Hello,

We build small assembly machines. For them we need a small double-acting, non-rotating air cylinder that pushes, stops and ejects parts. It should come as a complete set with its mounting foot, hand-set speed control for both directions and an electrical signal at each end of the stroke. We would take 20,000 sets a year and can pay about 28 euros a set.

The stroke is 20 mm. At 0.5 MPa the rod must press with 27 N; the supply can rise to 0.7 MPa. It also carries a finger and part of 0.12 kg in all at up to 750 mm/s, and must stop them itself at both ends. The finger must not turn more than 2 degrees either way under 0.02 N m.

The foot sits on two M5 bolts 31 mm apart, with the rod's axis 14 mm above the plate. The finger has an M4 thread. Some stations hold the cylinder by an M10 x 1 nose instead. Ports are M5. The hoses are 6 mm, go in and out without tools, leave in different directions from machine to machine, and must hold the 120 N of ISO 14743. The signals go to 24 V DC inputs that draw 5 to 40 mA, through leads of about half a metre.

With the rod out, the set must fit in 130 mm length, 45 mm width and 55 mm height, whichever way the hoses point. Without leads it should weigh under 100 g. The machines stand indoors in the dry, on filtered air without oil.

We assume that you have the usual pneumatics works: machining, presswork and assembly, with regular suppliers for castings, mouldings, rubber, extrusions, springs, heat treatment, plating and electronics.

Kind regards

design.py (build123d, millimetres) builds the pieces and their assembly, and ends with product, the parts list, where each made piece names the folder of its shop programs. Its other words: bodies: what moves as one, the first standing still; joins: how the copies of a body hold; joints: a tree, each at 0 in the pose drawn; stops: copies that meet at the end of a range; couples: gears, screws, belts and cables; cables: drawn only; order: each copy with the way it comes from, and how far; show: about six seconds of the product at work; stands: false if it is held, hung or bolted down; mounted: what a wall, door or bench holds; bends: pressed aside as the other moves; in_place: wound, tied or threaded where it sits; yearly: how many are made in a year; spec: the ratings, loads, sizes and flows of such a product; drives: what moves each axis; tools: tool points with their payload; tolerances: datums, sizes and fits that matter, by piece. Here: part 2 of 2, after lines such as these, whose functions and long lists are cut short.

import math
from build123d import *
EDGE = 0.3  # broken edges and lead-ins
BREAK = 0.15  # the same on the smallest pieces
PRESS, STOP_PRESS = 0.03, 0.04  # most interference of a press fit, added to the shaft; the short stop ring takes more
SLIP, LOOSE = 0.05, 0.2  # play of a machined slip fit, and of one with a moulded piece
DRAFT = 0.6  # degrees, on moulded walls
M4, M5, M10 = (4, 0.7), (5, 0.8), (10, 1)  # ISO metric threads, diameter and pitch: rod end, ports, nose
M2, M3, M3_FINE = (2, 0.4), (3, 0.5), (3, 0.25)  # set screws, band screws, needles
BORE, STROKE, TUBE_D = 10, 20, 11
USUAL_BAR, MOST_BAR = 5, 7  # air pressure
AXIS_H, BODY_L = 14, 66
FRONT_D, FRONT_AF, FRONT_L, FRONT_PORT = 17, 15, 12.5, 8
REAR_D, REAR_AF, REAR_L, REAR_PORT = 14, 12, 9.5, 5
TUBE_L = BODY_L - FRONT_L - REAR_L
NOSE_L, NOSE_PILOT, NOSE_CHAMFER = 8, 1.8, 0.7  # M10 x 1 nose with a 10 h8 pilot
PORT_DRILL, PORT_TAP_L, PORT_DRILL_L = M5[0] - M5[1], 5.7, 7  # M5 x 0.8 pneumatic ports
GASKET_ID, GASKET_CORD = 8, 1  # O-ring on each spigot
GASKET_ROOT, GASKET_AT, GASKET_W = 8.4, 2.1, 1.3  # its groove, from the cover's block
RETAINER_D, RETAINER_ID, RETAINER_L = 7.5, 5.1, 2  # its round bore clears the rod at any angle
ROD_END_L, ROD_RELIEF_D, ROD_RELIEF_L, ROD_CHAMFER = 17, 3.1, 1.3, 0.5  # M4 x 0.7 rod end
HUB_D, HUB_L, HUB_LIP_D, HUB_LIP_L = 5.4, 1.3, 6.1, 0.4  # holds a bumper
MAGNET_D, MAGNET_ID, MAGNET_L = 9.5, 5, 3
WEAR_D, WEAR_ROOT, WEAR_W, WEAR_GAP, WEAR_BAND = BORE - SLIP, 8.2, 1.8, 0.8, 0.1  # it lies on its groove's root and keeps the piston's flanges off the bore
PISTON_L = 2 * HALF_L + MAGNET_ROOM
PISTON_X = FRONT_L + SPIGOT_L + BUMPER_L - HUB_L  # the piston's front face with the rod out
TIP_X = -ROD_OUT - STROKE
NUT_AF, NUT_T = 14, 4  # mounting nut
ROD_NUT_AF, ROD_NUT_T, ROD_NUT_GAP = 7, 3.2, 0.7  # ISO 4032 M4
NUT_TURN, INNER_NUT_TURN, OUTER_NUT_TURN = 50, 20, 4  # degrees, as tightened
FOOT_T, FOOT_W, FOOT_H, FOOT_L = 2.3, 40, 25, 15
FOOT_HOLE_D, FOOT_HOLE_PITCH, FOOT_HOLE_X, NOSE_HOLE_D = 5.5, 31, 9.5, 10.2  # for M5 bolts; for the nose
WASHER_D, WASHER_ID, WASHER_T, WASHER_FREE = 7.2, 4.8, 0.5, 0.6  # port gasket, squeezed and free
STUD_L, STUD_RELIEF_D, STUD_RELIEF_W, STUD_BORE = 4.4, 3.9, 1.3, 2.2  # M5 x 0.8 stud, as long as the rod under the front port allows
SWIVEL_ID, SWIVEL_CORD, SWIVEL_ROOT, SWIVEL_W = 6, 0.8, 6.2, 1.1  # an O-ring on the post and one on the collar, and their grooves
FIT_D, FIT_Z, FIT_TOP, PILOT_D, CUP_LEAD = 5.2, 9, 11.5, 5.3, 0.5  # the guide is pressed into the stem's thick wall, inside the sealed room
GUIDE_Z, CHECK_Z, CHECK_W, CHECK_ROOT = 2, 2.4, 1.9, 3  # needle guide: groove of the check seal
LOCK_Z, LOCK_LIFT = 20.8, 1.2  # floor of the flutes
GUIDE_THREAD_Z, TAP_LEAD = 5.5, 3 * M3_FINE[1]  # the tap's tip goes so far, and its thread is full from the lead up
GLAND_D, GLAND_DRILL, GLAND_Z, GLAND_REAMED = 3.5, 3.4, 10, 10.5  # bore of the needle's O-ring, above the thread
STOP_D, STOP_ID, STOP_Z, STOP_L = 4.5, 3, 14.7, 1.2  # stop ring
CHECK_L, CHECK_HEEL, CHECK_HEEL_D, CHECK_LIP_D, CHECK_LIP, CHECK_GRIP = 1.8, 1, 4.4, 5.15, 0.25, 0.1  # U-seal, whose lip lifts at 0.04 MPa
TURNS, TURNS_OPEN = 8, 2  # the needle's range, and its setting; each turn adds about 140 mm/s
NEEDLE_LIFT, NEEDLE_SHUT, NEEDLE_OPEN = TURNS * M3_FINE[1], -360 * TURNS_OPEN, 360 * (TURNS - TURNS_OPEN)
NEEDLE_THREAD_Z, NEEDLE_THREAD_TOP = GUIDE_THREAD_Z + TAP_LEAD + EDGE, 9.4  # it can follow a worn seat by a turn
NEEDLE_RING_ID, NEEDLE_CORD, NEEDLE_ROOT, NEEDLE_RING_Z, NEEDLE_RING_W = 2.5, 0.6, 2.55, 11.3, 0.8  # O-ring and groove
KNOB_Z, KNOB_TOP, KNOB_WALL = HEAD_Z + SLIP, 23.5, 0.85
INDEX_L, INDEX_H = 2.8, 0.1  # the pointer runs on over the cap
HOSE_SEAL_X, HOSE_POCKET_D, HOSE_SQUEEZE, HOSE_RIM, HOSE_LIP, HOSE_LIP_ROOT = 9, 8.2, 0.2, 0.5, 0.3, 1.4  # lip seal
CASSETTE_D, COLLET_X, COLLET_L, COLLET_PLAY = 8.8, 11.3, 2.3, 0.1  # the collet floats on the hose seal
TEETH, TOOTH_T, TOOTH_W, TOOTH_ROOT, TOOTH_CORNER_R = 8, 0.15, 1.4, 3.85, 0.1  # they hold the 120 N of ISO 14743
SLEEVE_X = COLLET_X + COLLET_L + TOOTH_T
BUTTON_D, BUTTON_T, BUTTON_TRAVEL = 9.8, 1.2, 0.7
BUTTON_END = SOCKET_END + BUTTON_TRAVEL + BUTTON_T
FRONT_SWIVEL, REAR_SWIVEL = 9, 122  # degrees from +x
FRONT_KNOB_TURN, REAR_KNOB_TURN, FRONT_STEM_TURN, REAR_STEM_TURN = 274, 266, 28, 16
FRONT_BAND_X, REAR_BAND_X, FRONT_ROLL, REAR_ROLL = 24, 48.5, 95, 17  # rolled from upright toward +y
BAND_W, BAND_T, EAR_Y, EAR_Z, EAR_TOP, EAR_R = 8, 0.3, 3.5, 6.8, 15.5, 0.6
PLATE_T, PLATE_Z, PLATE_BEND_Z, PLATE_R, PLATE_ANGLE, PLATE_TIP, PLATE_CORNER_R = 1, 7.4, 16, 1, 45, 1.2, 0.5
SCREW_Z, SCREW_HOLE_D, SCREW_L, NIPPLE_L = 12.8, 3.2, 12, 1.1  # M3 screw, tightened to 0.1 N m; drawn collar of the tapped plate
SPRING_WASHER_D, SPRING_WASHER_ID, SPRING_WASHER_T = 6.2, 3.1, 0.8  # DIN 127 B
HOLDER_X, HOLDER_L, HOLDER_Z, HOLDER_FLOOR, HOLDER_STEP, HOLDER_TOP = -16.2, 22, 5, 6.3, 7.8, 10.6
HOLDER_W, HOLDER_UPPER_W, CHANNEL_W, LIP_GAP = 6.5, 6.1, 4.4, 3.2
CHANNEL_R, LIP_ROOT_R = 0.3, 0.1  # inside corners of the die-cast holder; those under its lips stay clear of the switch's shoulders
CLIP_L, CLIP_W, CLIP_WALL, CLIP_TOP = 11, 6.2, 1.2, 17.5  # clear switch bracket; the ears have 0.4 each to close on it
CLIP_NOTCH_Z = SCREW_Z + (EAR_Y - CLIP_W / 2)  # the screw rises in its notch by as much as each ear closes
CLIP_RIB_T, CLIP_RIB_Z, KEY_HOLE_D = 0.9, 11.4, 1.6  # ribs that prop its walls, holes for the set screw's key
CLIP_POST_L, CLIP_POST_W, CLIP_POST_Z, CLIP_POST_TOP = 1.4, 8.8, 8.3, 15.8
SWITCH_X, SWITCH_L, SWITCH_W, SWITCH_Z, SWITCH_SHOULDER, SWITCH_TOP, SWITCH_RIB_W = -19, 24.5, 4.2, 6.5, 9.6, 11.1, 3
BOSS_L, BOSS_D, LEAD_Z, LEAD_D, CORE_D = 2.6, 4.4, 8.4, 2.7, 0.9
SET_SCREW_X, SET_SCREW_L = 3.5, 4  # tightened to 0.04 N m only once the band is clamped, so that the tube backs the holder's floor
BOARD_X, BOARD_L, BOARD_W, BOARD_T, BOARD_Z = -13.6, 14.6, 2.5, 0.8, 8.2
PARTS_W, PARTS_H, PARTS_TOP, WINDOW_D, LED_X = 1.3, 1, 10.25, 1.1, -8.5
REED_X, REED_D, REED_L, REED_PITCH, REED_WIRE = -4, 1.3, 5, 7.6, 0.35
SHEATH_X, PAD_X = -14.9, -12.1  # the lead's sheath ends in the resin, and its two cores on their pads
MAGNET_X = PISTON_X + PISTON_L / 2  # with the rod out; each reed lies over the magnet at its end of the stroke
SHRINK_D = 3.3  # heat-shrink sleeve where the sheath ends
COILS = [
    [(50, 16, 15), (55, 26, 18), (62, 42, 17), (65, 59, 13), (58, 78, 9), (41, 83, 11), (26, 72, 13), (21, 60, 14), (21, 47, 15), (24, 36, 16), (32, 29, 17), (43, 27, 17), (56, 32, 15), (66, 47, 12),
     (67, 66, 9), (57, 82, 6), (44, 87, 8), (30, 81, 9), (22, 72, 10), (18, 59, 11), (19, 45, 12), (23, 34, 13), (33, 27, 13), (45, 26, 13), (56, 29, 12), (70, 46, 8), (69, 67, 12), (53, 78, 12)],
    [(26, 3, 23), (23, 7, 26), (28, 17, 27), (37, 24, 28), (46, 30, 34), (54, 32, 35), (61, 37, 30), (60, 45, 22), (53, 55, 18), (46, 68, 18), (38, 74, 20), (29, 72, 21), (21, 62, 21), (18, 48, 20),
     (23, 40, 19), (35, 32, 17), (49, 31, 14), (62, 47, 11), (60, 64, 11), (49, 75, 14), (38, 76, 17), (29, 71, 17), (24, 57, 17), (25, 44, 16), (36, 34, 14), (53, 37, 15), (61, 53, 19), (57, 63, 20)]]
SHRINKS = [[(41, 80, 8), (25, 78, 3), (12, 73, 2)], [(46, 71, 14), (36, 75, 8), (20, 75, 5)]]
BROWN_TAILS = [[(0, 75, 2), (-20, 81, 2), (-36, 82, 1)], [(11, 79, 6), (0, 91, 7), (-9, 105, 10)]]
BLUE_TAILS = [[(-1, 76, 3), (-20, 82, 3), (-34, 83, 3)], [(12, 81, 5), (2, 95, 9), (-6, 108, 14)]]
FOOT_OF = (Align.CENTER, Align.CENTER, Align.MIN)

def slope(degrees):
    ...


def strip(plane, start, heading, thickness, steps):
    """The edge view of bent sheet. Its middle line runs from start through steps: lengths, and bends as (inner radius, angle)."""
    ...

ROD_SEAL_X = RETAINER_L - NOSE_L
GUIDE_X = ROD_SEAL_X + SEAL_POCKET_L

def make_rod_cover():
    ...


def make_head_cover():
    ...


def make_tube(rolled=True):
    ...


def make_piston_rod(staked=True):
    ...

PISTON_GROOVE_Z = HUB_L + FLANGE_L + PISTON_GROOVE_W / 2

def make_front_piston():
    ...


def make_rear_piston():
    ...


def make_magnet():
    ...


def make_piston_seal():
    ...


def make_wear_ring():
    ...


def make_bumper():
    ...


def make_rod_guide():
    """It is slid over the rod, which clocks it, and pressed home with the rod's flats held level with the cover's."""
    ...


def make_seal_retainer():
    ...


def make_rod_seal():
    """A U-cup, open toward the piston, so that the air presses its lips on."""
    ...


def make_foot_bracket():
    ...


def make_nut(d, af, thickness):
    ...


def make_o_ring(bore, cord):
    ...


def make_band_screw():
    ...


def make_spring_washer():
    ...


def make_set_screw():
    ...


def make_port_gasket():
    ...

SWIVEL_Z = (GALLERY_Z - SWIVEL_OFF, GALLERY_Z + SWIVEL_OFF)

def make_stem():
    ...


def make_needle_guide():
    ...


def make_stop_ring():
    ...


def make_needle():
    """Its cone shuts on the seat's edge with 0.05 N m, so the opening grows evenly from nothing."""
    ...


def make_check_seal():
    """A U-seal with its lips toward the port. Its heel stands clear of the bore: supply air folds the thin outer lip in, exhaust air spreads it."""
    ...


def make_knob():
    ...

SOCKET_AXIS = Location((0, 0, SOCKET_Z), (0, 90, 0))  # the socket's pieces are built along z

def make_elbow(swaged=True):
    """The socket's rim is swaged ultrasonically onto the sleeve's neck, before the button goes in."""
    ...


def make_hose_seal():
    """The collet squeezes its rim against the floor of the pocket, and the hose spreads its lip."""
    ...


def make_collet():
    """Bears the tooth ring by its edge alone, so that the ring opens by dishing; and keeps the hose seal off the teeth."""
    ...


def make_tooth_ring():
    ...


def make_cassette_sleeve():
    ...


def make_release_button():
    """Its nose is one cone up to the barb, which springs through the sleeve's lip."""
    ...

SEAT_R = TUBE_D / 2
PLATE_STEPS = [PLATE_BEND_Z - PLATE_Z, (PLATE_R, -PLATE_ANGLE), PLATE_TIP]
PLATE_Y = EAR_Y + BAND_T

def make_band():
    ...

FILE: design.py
def band_plate(hole_d, collar):
    """Stiffens an ear of the band; its bent tip presses the switch bracket down."""
    with BuildPart() as plate:
        extrude(strip(Plane.YZ, (-PLATE_Y - PLATE_T / 2, PLATE_Z), 90, PLATE_T, PLATE_STEPS), BAND_W / 2, both=True)
        fillet(plate.edges().filter_by(Axis.Y).group_by(Axis.Z)[0], PLATE_CORNER_R)
        with Locations(Location((0, -PLATE_Y, SCREW_Z), (90, 0, 0))):
            if collar:
                Cylinder((hole_d + PLATE_T) / 2, PLATE_T + collar, align=FOOT_OF)
            Cylinder(hole_d / 2, TUBE_D, mode=Mode.SUBTRACT)
    return plate.part


def make_plain_plate():
    return band_plate(SCREW_HOLE_D, 0)


def make_tapped_plate():
    return band_plate(M3[0], NIPPLE_L)


def mirrored(*corners):
    """An outline in y and z, from the corners of its right half."""
    return [*corners, *[(-y, z) for y, z in reversed(corners)]]


HOLDER_MIDDLE = HOLDER_X + HOLDER_L / 2


def channel(x):
    """The holder's channel at x. It widens from the middle to both ends, which is the draft of its two cores."""
    e = abs(x - HOLDER_MIDDLE) * slope(DRAFT)
    with BuildSketch(Plane.YZ.offset(x)) as section:
        Polygon(*mirrored((CHANNEL_W / 2 + e, HOLDER_FLOOR - e), (CHANNEL_W / 2 + e, SWITCH_SHOULDER + e), (LIP_GAP / 2 + e, SWITCH_SHOULDER + e), (LIP_GAP / 2 + e, HOLDER_TOP + 1)), align=None)
        corners = section.vertices().filter_by(lambda v: abs(v.X) > SWITCH_W / 2).group_by(Axis.Y)
        fillet(corners[0], CHANNEL_R)
        fillet(corners[1], LIP_ROOT_R)
    return section.sketch


def make_switch_holder():
    lean = (HOLDER_TOP - HOLDER_STEP) * slope(DRAFT)
    with BuildPart() as holder:
        with BuildSketch(Plane.YZ.offset(HOLDER_X)):
            Polygon(*mirrored((HOLDER_W / 2, HOLDER_Z), (HOLDER_W / 2 - lean, HOLDER_STEP), (HOLDER_UPPER_W / 2, HOLDER_STEP + EDGE), (HOLDER_UPPER_W / 2 - lean, HOLDER_TOP)), align=None)
            Circle(SEAT_R, mode=Mode.SUBTRACT)
        extrude(amount=HOLDER_L)
        loft([channel(x) for x in (HOLDER_X, HOLDER_MIDDLE, HOLDER_X + HOLDER_L)], ruled=True, mode=Mode.SUBTRACT)
    return holder.part


TIP_ROOT = (PLATE_Y - PLATE_R * (1 - math.cos(math.radians(PLATE_ANGLE))), PLATE_BEND_Z + PLATE_R * math.sin(math.radians(PLATE_ANGLE)))  # where a plate's bent tip begins
CLIP_EAVE = TIP_ROOT[1] + (TIP_ROOT[0] - CLIP_W / 2) / slope(PLATE_ANGLE)
CLIP_RIDGE = TIP_ROOT[0] - (CLIP_TOP - TIP_ROOT[1]) * slope(PLATE_ANGLE)
CLIP_LEAN = (CLIP_EAVE - HOLDER_TOP) * slope(DRAFT)


def clip_hollow():
    """The tunnel over the switch, less a rib on each side of the screw, and the notch that the screw passes."""
    with BuildPart() as hollow:
        with BuildSketch(Plane.YZ):
            Polygon(*mirrored((CLIP_W / 2 - CLIP_WALL, HOLDER_TOP), (CLIP_W / 2 - CLIP_WALL - CLIP_LEAN, CLIP_TOP - CLIP_WALL)), align=None)
        extrude(amount=2 * CLIP_L, both=True)
        with BuildSketch(Plane.XY.offset(CLIP_TOP - CLIP_WALL)), GridLocations(SCREW_HOLE_D + CLIP_RIB_T + LOOSE / 2, 0, 2, 1):
            Rectangle(CLIP_RIB_T, CLIP_W)
        extrude(amount=CLIP_RIB_Z - CLIP_TOP + CLIP_WALL, taper=DRAFT, mode=Mode.SUBTRACT)
        with BuildSketch(Plane.XZ):
            with Locations((0, CLIP_NOTCH_Z)):
                Circle(SCREW_HOLE_D / 2)
            Polygon(*mirrored((SCREW_HOLE_D / 2 + (CLIP_NOTCH_Z - HOLDER_TOP) * slope(DRAFT), HOLDER_TOP), (SCREW_HOLE_D / 2, CLIP_NOTCH_Z)), align=None)
        extrude(amount=CLIP_POST_W / 2, both=True)
    return hollow.part


def make_switch_bracket():
    with BuildPart() as clip:
        with BuildSketch(Plane.YZ):
            Polygon(*mirrored((CLIP_W / 2 + CLIP_LEAN, HOLDER_TOP), (CLIP_W / 2, CLIP_EAVE), (CLIP_RIDGE, CLIP_TOP)), align=None)
        extrude(amount=CLIP_L / 2, both=True)
        with BuildSketch(Plane.XY.offset(CLIP_POST_Z)):  # draft on its ends
            Rectangle(CLIP_L, CLIP_L)
        extrude(amount=CLIP_TOP, taper=DRAFT, mode=Mode.INTERSECT)
        with BuildSketch(Plane.XY.offset(CLIP_POST_Z)):  # four posts flank the band and straddle the holder
            with GridLocations(CLIP_L - CLIP_POST_L, 0, 2, 1):
                Rectangle(CLIP_POST_L, CLIP_POST_W)
        extrude(amount=CLIP_POST_TOP - CLIP_POST_Z, taper=DRAFT)
        with BuildSketch(Plane.XY.offset(HOLDER_TOP)):
            Rectangle(2 * CLIP_L, HOLDER_UPPER_W + LOOSE)
        extrude(amount=CLIP_POST_Z - HOLDER_TOP, taper=-DRAFT, mode=Mode.SUBTRACT)
        add(clip_hollow(), mode=Mode.SUBTRACT)
        with Locations((0, 0, CLIP_TOP)), GridLocations(2 * SET_SCREW_X, 0, 2, 1):
            Hole(KEY_HOLE_D / 2, CLIP_WALL)
    return clip.part


BOARD_TOP = BOARD_Z + BOARD_T
POCKET_X, POCKET_END = SWITCH_X + BOSS_L + BREAK, BOARD_X + BOARD_L + LOOSE
FROM_CORNER = (Align.MIN, Align.CENTER, Align.MIN)


def switch_pocket():
    """The room in a switch: open below, with ledges for the board and a window over the lamp."""
    with BuildPart() as pocket:
        with Locations((POCKET_X, 0, SWITCH_Z)):
            Box(POCKET_END - POCKET_X, BOARD_W + LOOSE, BOARD_TOP - SWITCH_Z, align=FROM_CORNER)
            Box(POCKET_END - POCKET_X, PARTS_W, PARTS_TOP - SWITCH_Z, align=FROM_CORNER)
        with Locations((LED_X, 0, PARTS_TOP)):
            Cylinder(WINDOW_D / 2, SWITCH_TOP - PARTS_TOP, align=FOOT_OF)
    return pocket.part


def sheath_room():
    with BuildPart() as room:
        with BuildSketch(Plane.YZ.offset(SWITCH_X)):
            with Locations((0, LEAD_Z)):
                Circle(LEAD_D / 2)
        extrude(amount=SHEATH_X - SWITCH_X)
    return room.part


def make_switch_case(tapped=True):
    with BuildPart() as case:
        with Locations((SWITCH_X + BOSS_L / 2, 0, SWITCH_Z)):
            Box(SWITCH_L - BOSS_L / 2, SWITCH_W, SWITCH_SHOULDER - SWITCH_Z, align=FROM_CORNER)
            Box(SWITCH_L - BOSS_L / 2, SWITCH_RIB_W, SWITCH_TOP - SWITCH_Z, align=FROM_CORNER)
        chamfer(case.edges().filter_by(Axis.X).group_by(Axis.Z)[-1], EDGE)
        with BuildSketch(Plane.YZ.offset(SWITCH_X)):  # strain relief
            with Locations((0, LEAD_Z)):
                Circle(BOSS_D / 2)
        extrude(amount=BOSS_L)
        chamfer(case.edges().group_by(Axis.X)[0], EDGE)
        add(switch_pocket(), mode=Mode.SUBTRACT)
        add(sheath_room(), mode=Mode.SUBTRACT)
        if tapped:
            with Locations((SET_SCREW_X, 0, SWITCH_TOP)):
                Hole(M2[0] / 2, SWITCH_TOP)
    return case.part


def make_switch_board():
    with BuildPart() as board:
        Box(BOARD_L, BOARD_W, BOARD_T, align=FROM_CORNER)
    return board.part


def make_reed_contact():
    """Lies under the board, with its two wires bent up to their pads."""
    with BuildPart() as reed:
        Cylinder(REED_D / 2, REED_L, rotation=(0, 90, 0))
        fillet(reed.edges().filter_by(GeomType.CIRCLE), REED_D / 3)
        Cylinder(REED_WIRE / 2, REED_PITCH, rotation=(0, 90, 0))
        with Locations((0, 0, -REED_WIRE)), GridLocations(REED_PITCH, 0, 2, 1):
            Box(2 * REED_WIRE, 1.5 * REED_WIRE, REED_D / 2 + REED_WIRE, align=FOOT_OF)
    return reed.part


def make_potting():
    with BuildPart() as resin:
        add(switch_pocket())
        add(sheath_room(), mode=Mode.SUBTRACT)
        with Locations((BOARD_X, 0, BOARD_Z)):
            add(make_switch_board(), mode=Mode.SUBTRACT)
        with Locations((BOARD_X, 0, BOARD_TOP)):  # room of the board's parts
            Box(BOARD_L, PARTS_W, PARTS_H, align=FROM_CORNER, mode=Mode.SUBTRACT)
        with Locations((REED_X, 0, BOARD_Z)):
            Box(REED_PITCH + 2 * REED_WIRE, REED_D, 2 * REED_D + BREAK, mode=Mode.SUBTRACT)
        with Locations((SHEATH_X, 0, BOARD_Z - CORE_D - BREAK)):  # and of the lead's cores
            Box(PAD_X - SHEATH_X + CORE_D, CORE_D + EDGE, BOARD_T + 2 * (CORE_D + BREAK), align=FROM_CORNER, mode=Mode.SUBTRACT)
    return resin.part


# ---- Places
def on_axis(x, turn=0, forward=False):
    """A round piece of the cylinder at x, with its z to the rear or forward."""
    return Plane((x, 0, AXIS_H), (0, 1, 0), (1, 0, 0)).location * Rot(0, 180 * forward, turn)


def on_tube(x, roll, reverse=False):
    return Location((x, 0, AXIS_H), (-roll, 0, 180 * reverse))


def up(z, turn=0):
    return Location((0, 0, z), (0, 0, turn))


def spot(place, *point):
    return [round(v, 3) for v in (place * Pos(*point)).position]


def way(place, *direction):
    return [round(v, 4) for v in (place * Pos(*direction)).position - place.position]


PORTS = [Pos(FRONT_PORT, 0, AXIS_H + FRONT_AF / 2), Pos(BODY_L - REAR_PORT, 0, AXIS_H + REAR_AF / 2)]
STEMS = [port * up(0, turn) for port, turn in zip(PORTS, (FRONT_STEM_TURN, REAR_STEM_TURN))]
KNOBS = [port * up(0, turn) for port, turn in zip(PORTS, (FRONT_KNOB_TURN, REAR_KNOB_TURN))]
NEEDLES = [knob * up(TURNS_OPEN * M3_FINE[1]) for knob in KNOBS]
ELBOWS = [port * up(0, turn) for port, turn in zip(PORTS, (FRONT_SWIVEL, REAR_SWIVEL))]
SOCKETS = [elbow * SOCKET_AXIS for elbow in ELBOWS]
BANDS = [on_tube(FRONT_BAND_X, FRONT_ROLL), on_tube(REAR_BAND_X, REAR_ROLL)]  # both screw heads face away from the base
SWITCHES = [on_tube(MAGNET_X + REED_X, FRONT_ROLL, reverse=True), on_tube(MAGNET_X + STROKE - REED_X, REAR_ROLL)]
SCREW_SEAT = Location((0, -PLATE_Y - PLATE_T, SCREW_Z), (90, 0, 0))
GASKET_X = GASKET_AT + GASKET_W / 2
PISTON_END = PISTON_X + PISTON_L
INNER_NUT_X = TIP_X + ROD_END_L - ROD_NUT_T

if __name__ == "__main__":
    bumper, tube_gasket, rod_nut = make_bumper(), make_o_ring(GASKET_ID, GASKET_CORD), make_nut(M4[0], ROD_NUT_AF, ROD_NUT_T)
    port_gasket, stem, swivel_ring, needle_guide = make_port_gasket(), make_stem(), make_o_ring(SWIVEL_ID, SWIVEL_CORD), make_needle_guide()
    check_seal, stop_ring, needle, needle_ring, knob = make_check_seal(), make_stop_ring(), make_needle(), make_o_ring(NEEDLE_RING_ID, NEEDLE_CORD), make_knob()
    elbow, hose_seal, collet, tooth_ring, sleeve, button = make_elbow(), make_hose_seal(), make_collet(), make_tooth_ring(), make_cassette_sleeve(), make_release_button()
    band, plain_plate, tapped_plate, band_screw, spring_washer = make_band(), make_plain_plate(), make_tapped_plate(), make_band_screw(), make_spring_washer()
    clip, holder, case, board, reed, potting, set_screw = make_switch_bracket(), make_switch_holder(), make_switch_case(), make_switch_board(), make_reed_contact(), make_potting(), make_set_screw()
    assembly = Compound(children=[
        on_axis(0) * make_rod_cover(),  # Rod cover-1
        on_axis(FRONT_L) * make_tube(),  # Tube-1
        on_axis(BODY_L, forward=True) * make_head_cover(),  # Head cover-1
        *[on_axis(x) * tube_gasket for x in (FRONT_L + GASKET_X, FRONT_L + TUBE_L - GASKET_X)],  # Tube gasket
        on_axis(-NOSE_L) * make_seal_retainer(),  # Seal retainer-1
        on_axis(ROD_SEAL_X) * make_rod_seal(),  # Rod seal-1
        on_axis(GUIDE_X) * make_rod_guide(),  # Rod guide-1
        Location() * make_foot_bracket(),  # Foot bracket-1
        on_axis(-FOOT_T - NUT_T, NUT_TURN) * make_nut(M10[0], NUT_AF, NUT_T),  # Mounting nut-1
        on_axis(TIP_X) * make_piston_rod(),  # Piston rod-1
        on_axis(PISTON_X) * make_front_piston(),  # Front piston-1
        on_axis(PISTON_END, forward=True) * make_rear_piston(),  # Rear piston-1
        on_axis(MAGNET_X - MAGNET_L / 2) * make_magnet(),  # Magnet-1
        on_axis(PISTON_X + PISTON_GROOVE_Z) * make_piston_seal(),  # Piston seal-1
        on_axis(PISTON_END - PISTON_GROOVE_Z - WEAR_W / 2, 90) * make_wear_ring(),  # Wear ring-1
        on_axis(PISTON_X + HUB_L, forward=True) * bumper,  # Bumper-1
        on_axis(PISTON_END - HUB_L) * bumper,  # Bumper-2
        on_axis(INNER_NUT_X, INNER_NUT_TURN) * rod_nut,  # Rod nut-1
        on_axis(INNER_NUT_X - ROD_NUT_GAP - ROD_NUT_T, OUTER_NUT_TURN) * rod_nut,  # Rod nut-2
        *[at * up((WASHER_T - WASHER_FREE) / 2) * port_gasket for at in PORTS],  # Port gasket
        *[at * stem for at in STEMS],  # Stem
        *[at * up(z) * swivel_ring for at in PORTS for z in SWIVEL_Z],  # Swivel O-ring
        *[at * needle_guide for at in KNOBS],  # Needle guide
        *[at * up(CHECK_Z + CHECK_W - CHECK_L) * check_seal for at in PORTS],  # Check seal
        *[at * up(STOP_Z) * stop_ring for at in PORTS],  # Stop ring
        *[at * needle for at in NEEDLES],  # Needle
        *[at * up(NEEDLE_RING_Z) * needle_ring for at in NEEDLES],  # Needle O-ring
        *[at * knob for at in KNOBS],  # Knob
        *[at * elbow for at in ELBOWS],  # Elbow
        *[at * up(HOSE_SEAL_X - HOSE_SQUEEZE) * hose_seal for at in SOCKETS],  # Hose seal
        *[at * up(COLLET_X) * collet for at in SOCKETS],  # Collet
        *[at * up(SLEEVE_X - TOOTH_T) * tooth_ring for at in SOCKETS],  # Tooth ring
        *[at * up(SLEEVE_X) * sleeve for at in SOCKETS],  # Cassette sleeve
        *[at * button for at in SOCKETS],  # Release button
        *[at * band for at in BANDS],  # Band
        *[at * plain_plate for at in BANDS],  # Plain plate
        *[at * up(0, 180) * tapped_plate for at in BANDS],  # Tapped plate
        *[at * SCREW_SEAT * spring_washer for at in BANDS],  # Spring washer
        *[at * SCREW_SEAT * up(SPRING_WASHER_T) * band_screw for at in BANDS],  # Band screw
        *[at * clip for at in BANDS],  # Switch bracket
        *[at * holder for at in SWITCHES],  # Switch holder
        *[at * case for at in SWITCHES],  # Switch case
        *[at * Pos(BOARD_X, 0, BOARD_Z) * board for at in SWITCHES],  # Switch board
        *[at * Pos(REED_X, 0, BOARD_Z - REED_D / 2) * reed for at in SWITCHES],  # Reed contact
        *[at * potting for at in SWITCHES],  # Potting
        *[at * Pos(SET_SCREW_X, 0, HOLDER_FLOOR + SET_SCREW_L) * set_screw for at in SWITCHES],  # Set screw
    ])


# ---- The product
def made(folder, material, finish, **more):
    return {"folder": folder, "material": material, "finish": finish, **more}


def thrust(bar):
    """Newtons, pushing."""
    return round(bar / 10 * math.pi * BORE**2 / 4)


def thread(male, size, start, end):
    return {"male": male, "d": size[0], "pitch": size[1], "from": start, "to": end}


def port_thread(af, z):
    return thread(False, M5, [0, af / 2, z], [0, af / 2 - PORT_TAP_L, z])


def held(*sizes):
    """Round faces about z that are held closer than usual, each as (diameter, z, band)."""
    return {"features": [{"at": [0, 0, z], "d": d, "size": band} for d, z, band in sizes]}


def cable(d, finish, *points):
    """Each point is a place, or a place and a direction."""
    return {"d": d, "finish": finish, "through": [["frame", *(p if isinstance(p, list) else [list(p)])] for p in points]}


def heading(start, end):
    return [round(v, 2) for v in (Vector(end) - Vector(start)).normalized()]


def switch_lead(at, coil, shrink, brown, blue):
    """The sheath from inside its switch to the sleeve, the sleeve, and each core from its pad and to its free end."""
    out, ahead = way(at, -1, 0, 0), heading(*shrink[1:])
    joint = [list(shrink[0]), heading(coil[-1], shrink[1])]
    lengths = [cable(LEAD_D, GREY, *[[spot(at, x, 0, LEAD_Z), out] for x in (SHEATH_X, SWITCH_X)], *coil, joint), cable(SHRINK_D, "black rubber", joint, shrink[1], [list(shrink[2]), ahead])]
    for side, colour, tail in (-1, BROWN, brown), (1, BLUE, blue):  # soldered under and on the board
        pad_z, off = BOARD_Z + BOARD_T / 2 + side * (BOARD_T + CORE_D) / 2, side * CORE_D / 2
        lengths.append(cable(CORE_D, colour, *[[spot(at, x, 0, z), out] for x, z in ((PAD_X, pad_z), (BOARD_X, pad_z), (SHEATH_X, LEAD_Z + off))]))
        lengths.append(cable(CORE_D, colour, [spot(Pos(shrink[2]), 0, 0, off), ahead], *tail))
    return lengths

def controller_joints(side, n):
    at, z = spot(PORTS[n - 1], 0, 0, 0), [0, 0, 1]
    turns = [NEEDLE_SHUT, NEEDLE_OPEN]
    return [
        {"name": f"{side} swivel", "type": "hinge", "on": "frame", "moves": f"{side} elbow", "at": at, "axis": z, "holds_by": [f"Swivel O-ring-{2 * n}", f"Elbow-{n}"], **SWIVEL_RANGE[side]},
        {"name": f"{side} release", "type": "slide", "on": f"{side} elbow", "moves": f"{side} button", "at": spot(SOCKETS[n - 1], 0, 0, BUTTON_END), "axis": way(SOCKETS[n - 1], 0, 0, -1), "range": [0, BUTTON_TRAVEL]},
        {"name": f"{side} knob", "type": "turn-slide", "on": "frame", "moves": f"{side} knob", "at": at, "axis": z, "range": {"slide": [0, LOCK_LIFT], "turn": turns}, "after": {f"{side} knob.slide": LOCK_LIFT},
         "holds_by": [f"Knob-{n}", f"Needle guide-{n}"]},
        {"name": f"{side} needle", "type": "screw", "on": "frame", "moves": f"{side} needle", "at": at, "axis": z, "pitch": M3_FINE[1], "range": turns, "holds_by": [f"Needle O-ring-{n}", f"Needle guide-{n}"]},
    ]


def setting(side, turn):
    """A knob turned, and its needle with it."""
    return {f"{side} knob.turn": turn, f"{side} needle": turn}


def controller_steps(n):
    z, out = [0, 0, 1], way(SOCKETS[n - 1], 0, 0, 1)
    return [
        {"group": f"guide {n}", "steps": [{"put": [f"Needle guide-{n}"]}, {"put": [f"Swivel O-ring-{2 * n}"], "from": [0, 0, -1], "travel": 16}, {"put": [f"Check seal-{n}"], "from": [0, 0, -1], "travel": 6}]},
        {"group": f"needle {n}", "steps": [{"put": [f"Needle-{n}"]}, {"put": [f"Needle O-ring-{n}"], "from": z, "travel": 12}]},
        {"group": f"elbow {n}", "steps": [  # stacked on a pin; the elbow goes over the stack and is swaged, and the button snaps in last
            {"put": [f"Cassette sleeve-{n}"]}, *[{"put": [f"{piece}-{n}"], "from": [-v for v in out], "travel": 12} for piece in ("Tooth ring", "Collet", "Hose seal", "Elbow")],
            {"put": [f"Release button-{n}"], "from": out, "travel": 8}]},
        {"group": f"controller {n}", "steps": [
            {"put": [f"Stem-{n}"]}, {"put": [f"Swivel O-ring-{2 * n - 1}"], "from": z, "travel": 8},
            *[{"put": [copy], "from": z, "travel": 22} for copy in (f"@elbow {n}", f"@guide {n}", f"@needle {n}", f"Stop ring-{n}", f"Knob-{n}")],
            {"put": [f"Port gasket-{n}"], "from": [0, 0, -1], "travel": 6}]},
        {"put": [f"@controller {n}"], "from": z, "travel": 10},
    ]


def switch_steps(n):
    at = SWITCHES[n - 1]
    out, below, across = way(at, 0, 0, 1), way(at, 0, 0, -1), way(BANDS[n - 1], 0, -1, 0)
    return [
        {"group": f"board {n}", "steps": [{"put": [f"Switch board-{n}"]}, {"put": [f"Reed contact-{n}"], "from": below, "travel": 5}]},
        {"group": f"switch {n}", "steps": [{"put": [f"Switch case-{n}"]}, {"put": [f"@board {n}"], "from": below, "travel": 6}, {"put": [f"Potting-{n}"], "in_place": "poured"}]},
        {"group": f"holder {n}", "steps": [{"put": [f"Switch holder-{n}"]}, {"put": [f"@switch {n}"], "from": way(at, -1, 0, 0), "travel": 26}, {"put": [f"Set screw-{n}"], "from": out, "travel": 8},
                                           {"put": [f"Switch bracket-{n}"], "from": out, "travel": 8}]},
        {"group": f"band {n}", "steps": [{"put": [f"Band-{n}"]}, {"put": [f"Plain plate-{n}"], "from": across, "travel": 6}, {"put": [f"Tapped plate-{n}"], "from": [-v for v in across], "travel": 6}]},
        {"group": f"screw {n}", "steps": [{"put": [f"Band screw-{n}"]}, {"put": [f"Spring washer-{n}"], "from": [-v for v in across], "travel": 14}]},
        {"put": [f"@holder {n}"], "from": out, "travel": 15},
        {"put": [f"@band {n}"], "in_place": "opened"},
        {"put": [f"@screw {n}"], "from": across, "travel": 14},
    ]


SIDES = {"front": 1, "rear": 2}
SWIVEL_RANGE = {"front": {}, "rear": {"range": [-276, 0]}}  # each turns all round by itself, but the rear socket meets the switch clamp on both sides
AHEAD, BEHIND = [-1, 0, 0], [1, 0, 0]
ALUMINIUM, STAINLESS, BRASS, BRONZE, STEEL, ZINC = "aluminium 6061-T6", "stainless steel 304", "brass C360", "phosphor bronze", "steel DC01", "zinc"
SPRING_STRIP, NITRILE, URETHANE, ACETAL, NYLON = "stainless spring steel 301", "rubber NBR", "TPU", "acetal (POM)", "PA6"
PBT = "PBT-GF30"  # glass-filled
WHITE, PALE, GREY, BROWN, BLUE = "#eeeae8 plastic", "#d4d1ca plastic", "#e4e1e0 rubber", "#9a6a38 plastic", "#2f7fe0 plastic"

product = {
    "name": "Non-rotating air cylinder 10 x 20 with foot, speed controllers and switches",
    "yearly": 20000,
    "pieces": {
        "Rod cover": made("rod_cover", ALUMINIUM, "aluminium", threads=[thread(True, M10, [0, 0, -NOSE_L], [0, 0, -NOSE_PILOT]), port_thread(FRONT_AF, FRONT_PORT)]),
        "Head cover": made("head_cover", ALUMINIUM, "aluminium", threads=[port_thread(REAR_AF, REAR_PORT)]),
        "Tube": made("tube", STAINLESS, "stainless steel", set=True),
        "Piston rod": made("piston_rod", STAINLESS, "stainless steel", set=True, threads=[thread(True, M4, [0, 0, 0], [0, 0, ROD_END_L - ROD_RELIEF_L])]),
        "Front piston": made("front_piston", ALUMINIUM, "aluminium"),
        "Rear piston": made("rear_piston", ALUMINIUM, "aluminium"),
        "Piston seal": made("piston_seal", NITRILE, "black rubber"),
        "Wear ring": made("wear_ring", ACETAL, "white plastic", flexible=True),
        "Bumper": made("bumper", URETHANE, "#d8c070 rubber"),
        "Rod guide": made("rod_guide", BRONZE, "bronze"),  # solid and greased, where such bushes are often sintered
        "Seal retainer": made("seal_retainer", ALUMINIUM, "aluminium"),
        "Rod seal": made("rod_seal", NITRILE, "black rubber"),
        "Foot bracket": made("foot_bracket", STEEL, "nickel"),
        "Stem": made("stem", BRASS, "nickel", threads=[thread(True, M5, [0, 0, -STUD_L], [0, 0, WASHER_T - STUD_RELIEF_W])]),
        "Needle guide": made("needle_guide", BRASS, "brass", threads=[thread(False, M3_FINE, [0, 0, GLAND_Z], [0, 0, GUIDE_THREAD_Z])]),  # unplated, for its fine thread and its press fits
        "Stop ring": made("stop_ring", BRASS, "brass"),
        "Needle": made("needle", BRASS, "brass", threads=[thread(True, M3_FINE, [0, 0, NEEDLE_THREAD_Z], [0, 0, NEEDLE_THREAD_TOP])]),
        "Check seal": made("check_seal", NITRILE, "black rubber"),
        "Knob": made("knob", ACETAL, PALE),
        "Elbow": made("elbow", PBT, WHITE, set=True),
        "Hose seal": made("hose_seal", NITRILE, "black rubber"),
        "Collet": made("collet", ACETAL, "white plastic"),
        "Tooth ring": made("tooth_ring", SPRING_STRIP, "stainless steel", flexible=True),
        "Cassette sleeve": made("cassette_sleeve", BRASS, "nickel"),
        "Release button": made("release_button", NYLON, "#e2e0da plastic", flexible=True),  # only its thin barbed nose springs
        "Band": made("band", STAINLESS, "stainless steel", flexible=True),
        "Plain plate": made("plain_plate", STAINLESS, "stainless steel"),
        "Tapped plate": made("tapped_plate", STAINLESS, "stainless steel", threads=[thread(False, M3, [0, -PLATE_Y, SCREW_Z], [0, -PLATE_Y - PLATE_T - NIPPLE_L, SCREW_Z])]),
        "Switch bracket": made("switch_bracket", NYLON, "clear"),
        "Switch holder": made("switch_holder", ZINC, "#66747e paint"),
        "Switch case": made("switch_case", PBT, WHITE, threads=[thread(False, M2, [SET_SCREW_X, 0, SWITCH_TOP], [SET_SCREW_X, 0, SWITCH_Z])]),
        "Switch board": made("switch_board", "FR4", "green plastic"),
        "Magnet": {"bought": "ring magnet 9.5 x 5 x 3, bonded ferrite, 0.25 T, magnetised along", "material": "ferrite", "finish": "#4a3a32 plastic", "grams": 0.55},
        "Tube gasket": {"bought": f"ORING {GASKET_ID}x{GASKET_CORD}"},
        "Swivel O-ring": {"bought": f"ORING {SWIVEL_ID}x{SWIVEL_CORD}"},
        "Needle O-ring": {"bought": f"ORING {NEEDLE_RING_ID}x{NEEDLE_CORD}"},
        "Port gasket": {"bought": "M5 port gasket, nitrile on a stainless core", "material": NITRILE, "finish": "black rubber", "grams": 0.05},
        "Mounting nut": {"bought": "thin nut M10x1, hexagon 14, 4 thick, plated steel", "material": "zinc steel", "finish": "zinc steel", "grams": 2.8, "threads": [thread(False, M10, [0, 0, 0], [0, 0, NUT_T])]},
        "Rod nut": {"bought": "ISO4032 M4"},
        "Band screw": {"bought": f"ISO7045 M3x{SCREW_L}"},
        "Spring washer": {"bought": "spring lock washer M3, DIN 127 B, 3.1 x 6.2 x 0.8", "material": "zinc steel", "finish": "zinc steel", "grams": 0.11},
        "Set screw": {"bought": f"ISO4026 M2x{SET_SCREW_L}"},
        "Reed contact": {"bought": "reed contact 1.3 x 5, normally open, 30 V 0.1 A, closes at 4 mT", "material": "glass", "finish": "#9ccfb4 plastic", "grams": 0.02},  # 8 mT over the magnet, under 2 beside it
        "Potting": {"bought": "potting resin, clear epoxy", "material": "epoxy", "finish": "clear", "grams": 0.1},
    },
    "bodies": {
        "frame": ["Rod cover-1"],
        "rod": ["Piston rod-1", "Front piston-1", "Rear piston-1", "Magnet-1", "Piston seal-1", "Wear ring-1", "Bumper-1", "Bumper-2", "Rod nut-1", "Rod nut-2"],
        **{f"{side} {body}": [f"{piece}-{n}" for piece in pieces] for side, n in SIDES.items() for body, pieces in {
            "elbow": ["Elbow", "Hose seal", "Collet", "Tooth ring", "Cassette sleeve"], "button": ["Release button"], "knob": ["Knob"], "needle": ["Needle", "Needle O-ring"]}.items()},
    },
    "joins": [
        ["Tube-1", "Rod cover-1", "crimp"], ["Tube-1", "Head cover-1", "crimp"], ["Rod guide-1", "Rod cover-1", "press"], ["Seal retainer-1", "Rod cover-1", "press"],
        ["Front piston-1", "Piston rod-1", "glue"], ["Piston rod-1", "Rear piston-1", "stake"],  # the anaerobic bond makes the piston airtight
        *[[f"{a}-{n}", f"{b}-{n}", how] for n in SIDES.values() for a, b, how in (
            ("Needle guide", "Stem", "press"), ("Stop ring", "Needle guide", "press"), ("Elbow", "Cassette sleeve", "stake"),
            ("Plain plate", "Band", "weld"), ("Tapped plate", "Band", "weld"),  # spot welds
            ("Reed contact", "Switch board", "solder"), ("Potting", "Switch case", "glue"), ("Switch board", "Potting", "glue"))],  # the board is potted, and the resin bonds to both
        *[[f"Band-{n}", "Tube-1", "clamp"] for n in SIDES.values()],
    ],
    "tolerances": {  # press fits that alone hold against the air or the needle, and the wear ring's wall
        "Stem": held((FIT_D, (FIT_Z + FIT_TOP) / 2, "H7")),
        "Needle guide": held((FIT_D + PRESS, (FIT_Z + FIT_TOP) / 2, "h7"), (STOP_D, STOP_Z + STOP_L / 2, "H7")),
        "Stop ring": held((STOP_D + STOP_PRESS, STOP_L / 2, "h7")),
        "Seal retainer": held((RETAINER_D + PRESS, RETAINER_L / 2, "h7")),
        "Wear ring": held((WEAR_D, WEAR_W / 2, [-WEAR_BAND, 0]), (WEAR_ROOT, WEAR_W / 2, [0, WEAR_BAND])),
    },
    "joints": [
        {"name": "stroke", "type": "slide", "on": "frame", "moves": "rod", "at": [0, 0, AXIS_H], "axis": AHEAD, "range": [-STROKE, 0]},
        *[joint for side, n in SIDES.items() for joint in controller_joints(side, n)],
    ],
    "stops": [
        {"joint": "stroke", "at": 0, "between": ["Bumper-1", "Rod cover-1"]}, {"joint": "stroke", "at": -STROKE, "between": ["Bumper-2", "Head cover-1"]},
        *[stop for side, n in SIDES.items() for stop in (
            {"joint": f"{side} needle", "at": NEEDLE_SHUT, "between": [f"Needle-{n}", f"Needle guide-{n}"]},
            {"joint": f"{side} needle", "at": NEEDLE_OPEN, "between": [f"Needle-{n}", f"Stop ring-{n}"]},
            {"joint": f"{side} release", "at": 0, "between": [f"Release button-{n}", f"Cassette sleeve-{n}"]},
            {"joint": f"{side} release", "at": BUTTON_TRAVEL, "between": [f"Release button-{n}", f"Cassette sleeve-{n}"]})],
    ],
    "couples": [{"follows": f"{side} needle", "drive": f"{side} knob.turn", "ratio": 1, "between": [f"Needle-{n}", f"Knob-{n}"]} for side, n in SIDES.items()],  # a square that slides in a socket
    "bends": [[f"Tooth ring-{n}", f"Release button-{n}"] for n in SIDES.values()],  # the whole ring dishes, more than its teeth bend
    "drives": [{"joint": "stroke", "by": ["Tube-1", "Front piston-1"], "rated": thrust(USUAL_BAR), "peak": thrust(MOST_BAR), "speed": 750}],  # pushing; it pulls with 32 and 44 N
    "tools": [{"on": "Piston rod-1", "at": [TIP_X, 0, AXIS_H], "payload_kg": 0.12}],  # what the bumpers stop from full speed
    # Supply: 24 V DC from the machine's controller, 5 to 40 mA through each switch; air at 0.1 to 0.7 MPa from its 5/2 valve, whose stop circuit shuts the air off.
    # Front switch (rod out) and rear switch (rod in): each has a two-core lead, brown to +24 V and blue to one input of the controller.
    "cables": [length for lead in zip(SWITCHES, COILS, SHRINKS, BROWN_TAILS, BLUE_TAILS) for length in switch_lead(*lead)],
    "order": [
        {"group": "piston", "steps": [
            {"put": ["Piston rod-1"]}, *[{"put": [copy], "from": BEHIND, "travel": 18} for copy in ("Front piston-1", "Piston seal-1", "Magnet-1", "Rear piston-1")],
            {"put": ["Wear ring-1"], "in_place": "opened"}, {"put": ["Bumper-1"], "from": AHEAD, "travel": 70}, {"put": ["Bumper-2"], "from": BEHIND, "travel": 6}]},
        {"group": "head", "steps": [{"put": ["Head cover-1"]}, {"put": ["Tube gasket-2"], "from": AHEAD, "travel": 6}]},
        {"put": ["Rod cover-1"]},
        {"put": ["Tube gasket-1"], "from": BEHIND, "travel": 6},
        {"put": ["@piston"], "from": BEHIND, "travel": 70},
        *[{"put": [copy], "from": AHEAD, "travel": 55} for copy in ("Rod guide-1", "Rod seal-1", "Seal retainer-1")],  # the rod clocks guide and seal; a sleeve covers its thread
        {"put": ["Tube-1"], "from": BEHIND, "travel": 25},
        {"put": ["@head"], "from": BEHIND, "travel": 8},
        *[step for n in SIDES.values() for step in switch_steps(n)],
        *[step for n in SIDES.values() for step in controller_steps(n)],
        *[{"put": [copy], "from": AHEAD, "travel": 50} for copy in ("Foot bracket-1", "Mounting nut-1", "Rod nut-1", "Rod nut-2")],
    ],
    "show": [
        {"move": {"stroke": -STROKE}, "seconds": 0.8}, {"move": {"stroke": 0}, "seconds": 0.4},
        {"move": {"front swivel": 60, "rear swivel": -50}, "seconds": 0.6},
        {"move": {"front knob.slide": LOCK_LIFT}, "seconds": 0.3}, {"move": {"front knob.turn": -600}, "seconds": 1}, {"move": {"front knob.slide": 0}, "seconds": 0.3},
        {"move": {"stroke": -STROKE}, "seconds": 0.8}, {"move": {"stroke": 0}, "seconds": 1.6},
    ],
    "stands": False,
    "mounted": ["Foot bracket-1"],
    "spec": {
        "grams": 83,  # an estimate: cylinder, foot, nuts, controllers and switches add up to between 75 and 90
        "size": [BODY_L - TIP_X, FOOT_W, AXIS_H + FRONT_AF / 2 + KNOB_TOP + INDEX_H],
        "mates": [["Rod cover-1", "M10x1"], ["Piston rod-1", "M4"], ["Foot bracket-1", f"holes {FOOT_HOLE_PITCH}"]],
        "volts": 24,
        "loads": [{"in": "Tube-1", "bar": MOST_BAR}, {"joint": "stroke", "newtons": thrust(MOST_BAR)}],
        "work": [{"drive": "stroke", "by": "fluid", "out": "stroke", "travel": STROKE, "newtons": round(0.7 * thrust(USUAL_BAR)), "rated": thrust(USUAL_BAR)}],  # at a load ratio of 0.7
        # The exhaust of each port, which its needle meters; supply air passes the check seal at any setting
        "flows": [{"of": "air", "bar": MOST_BAR, "in": spot(PORTS[n - 1], 0, 0, -PORT_TAP_L), "out": spot(SOCKETS[n - 1], 0, 0, HOSE_SEAL_X),
                   "open": setting(side, NEEDLE_OPEN), "shut": setting(side, NEEDLE_SHUT), "bore": 0.8} for side, n in SIDES.items()],
    },
}
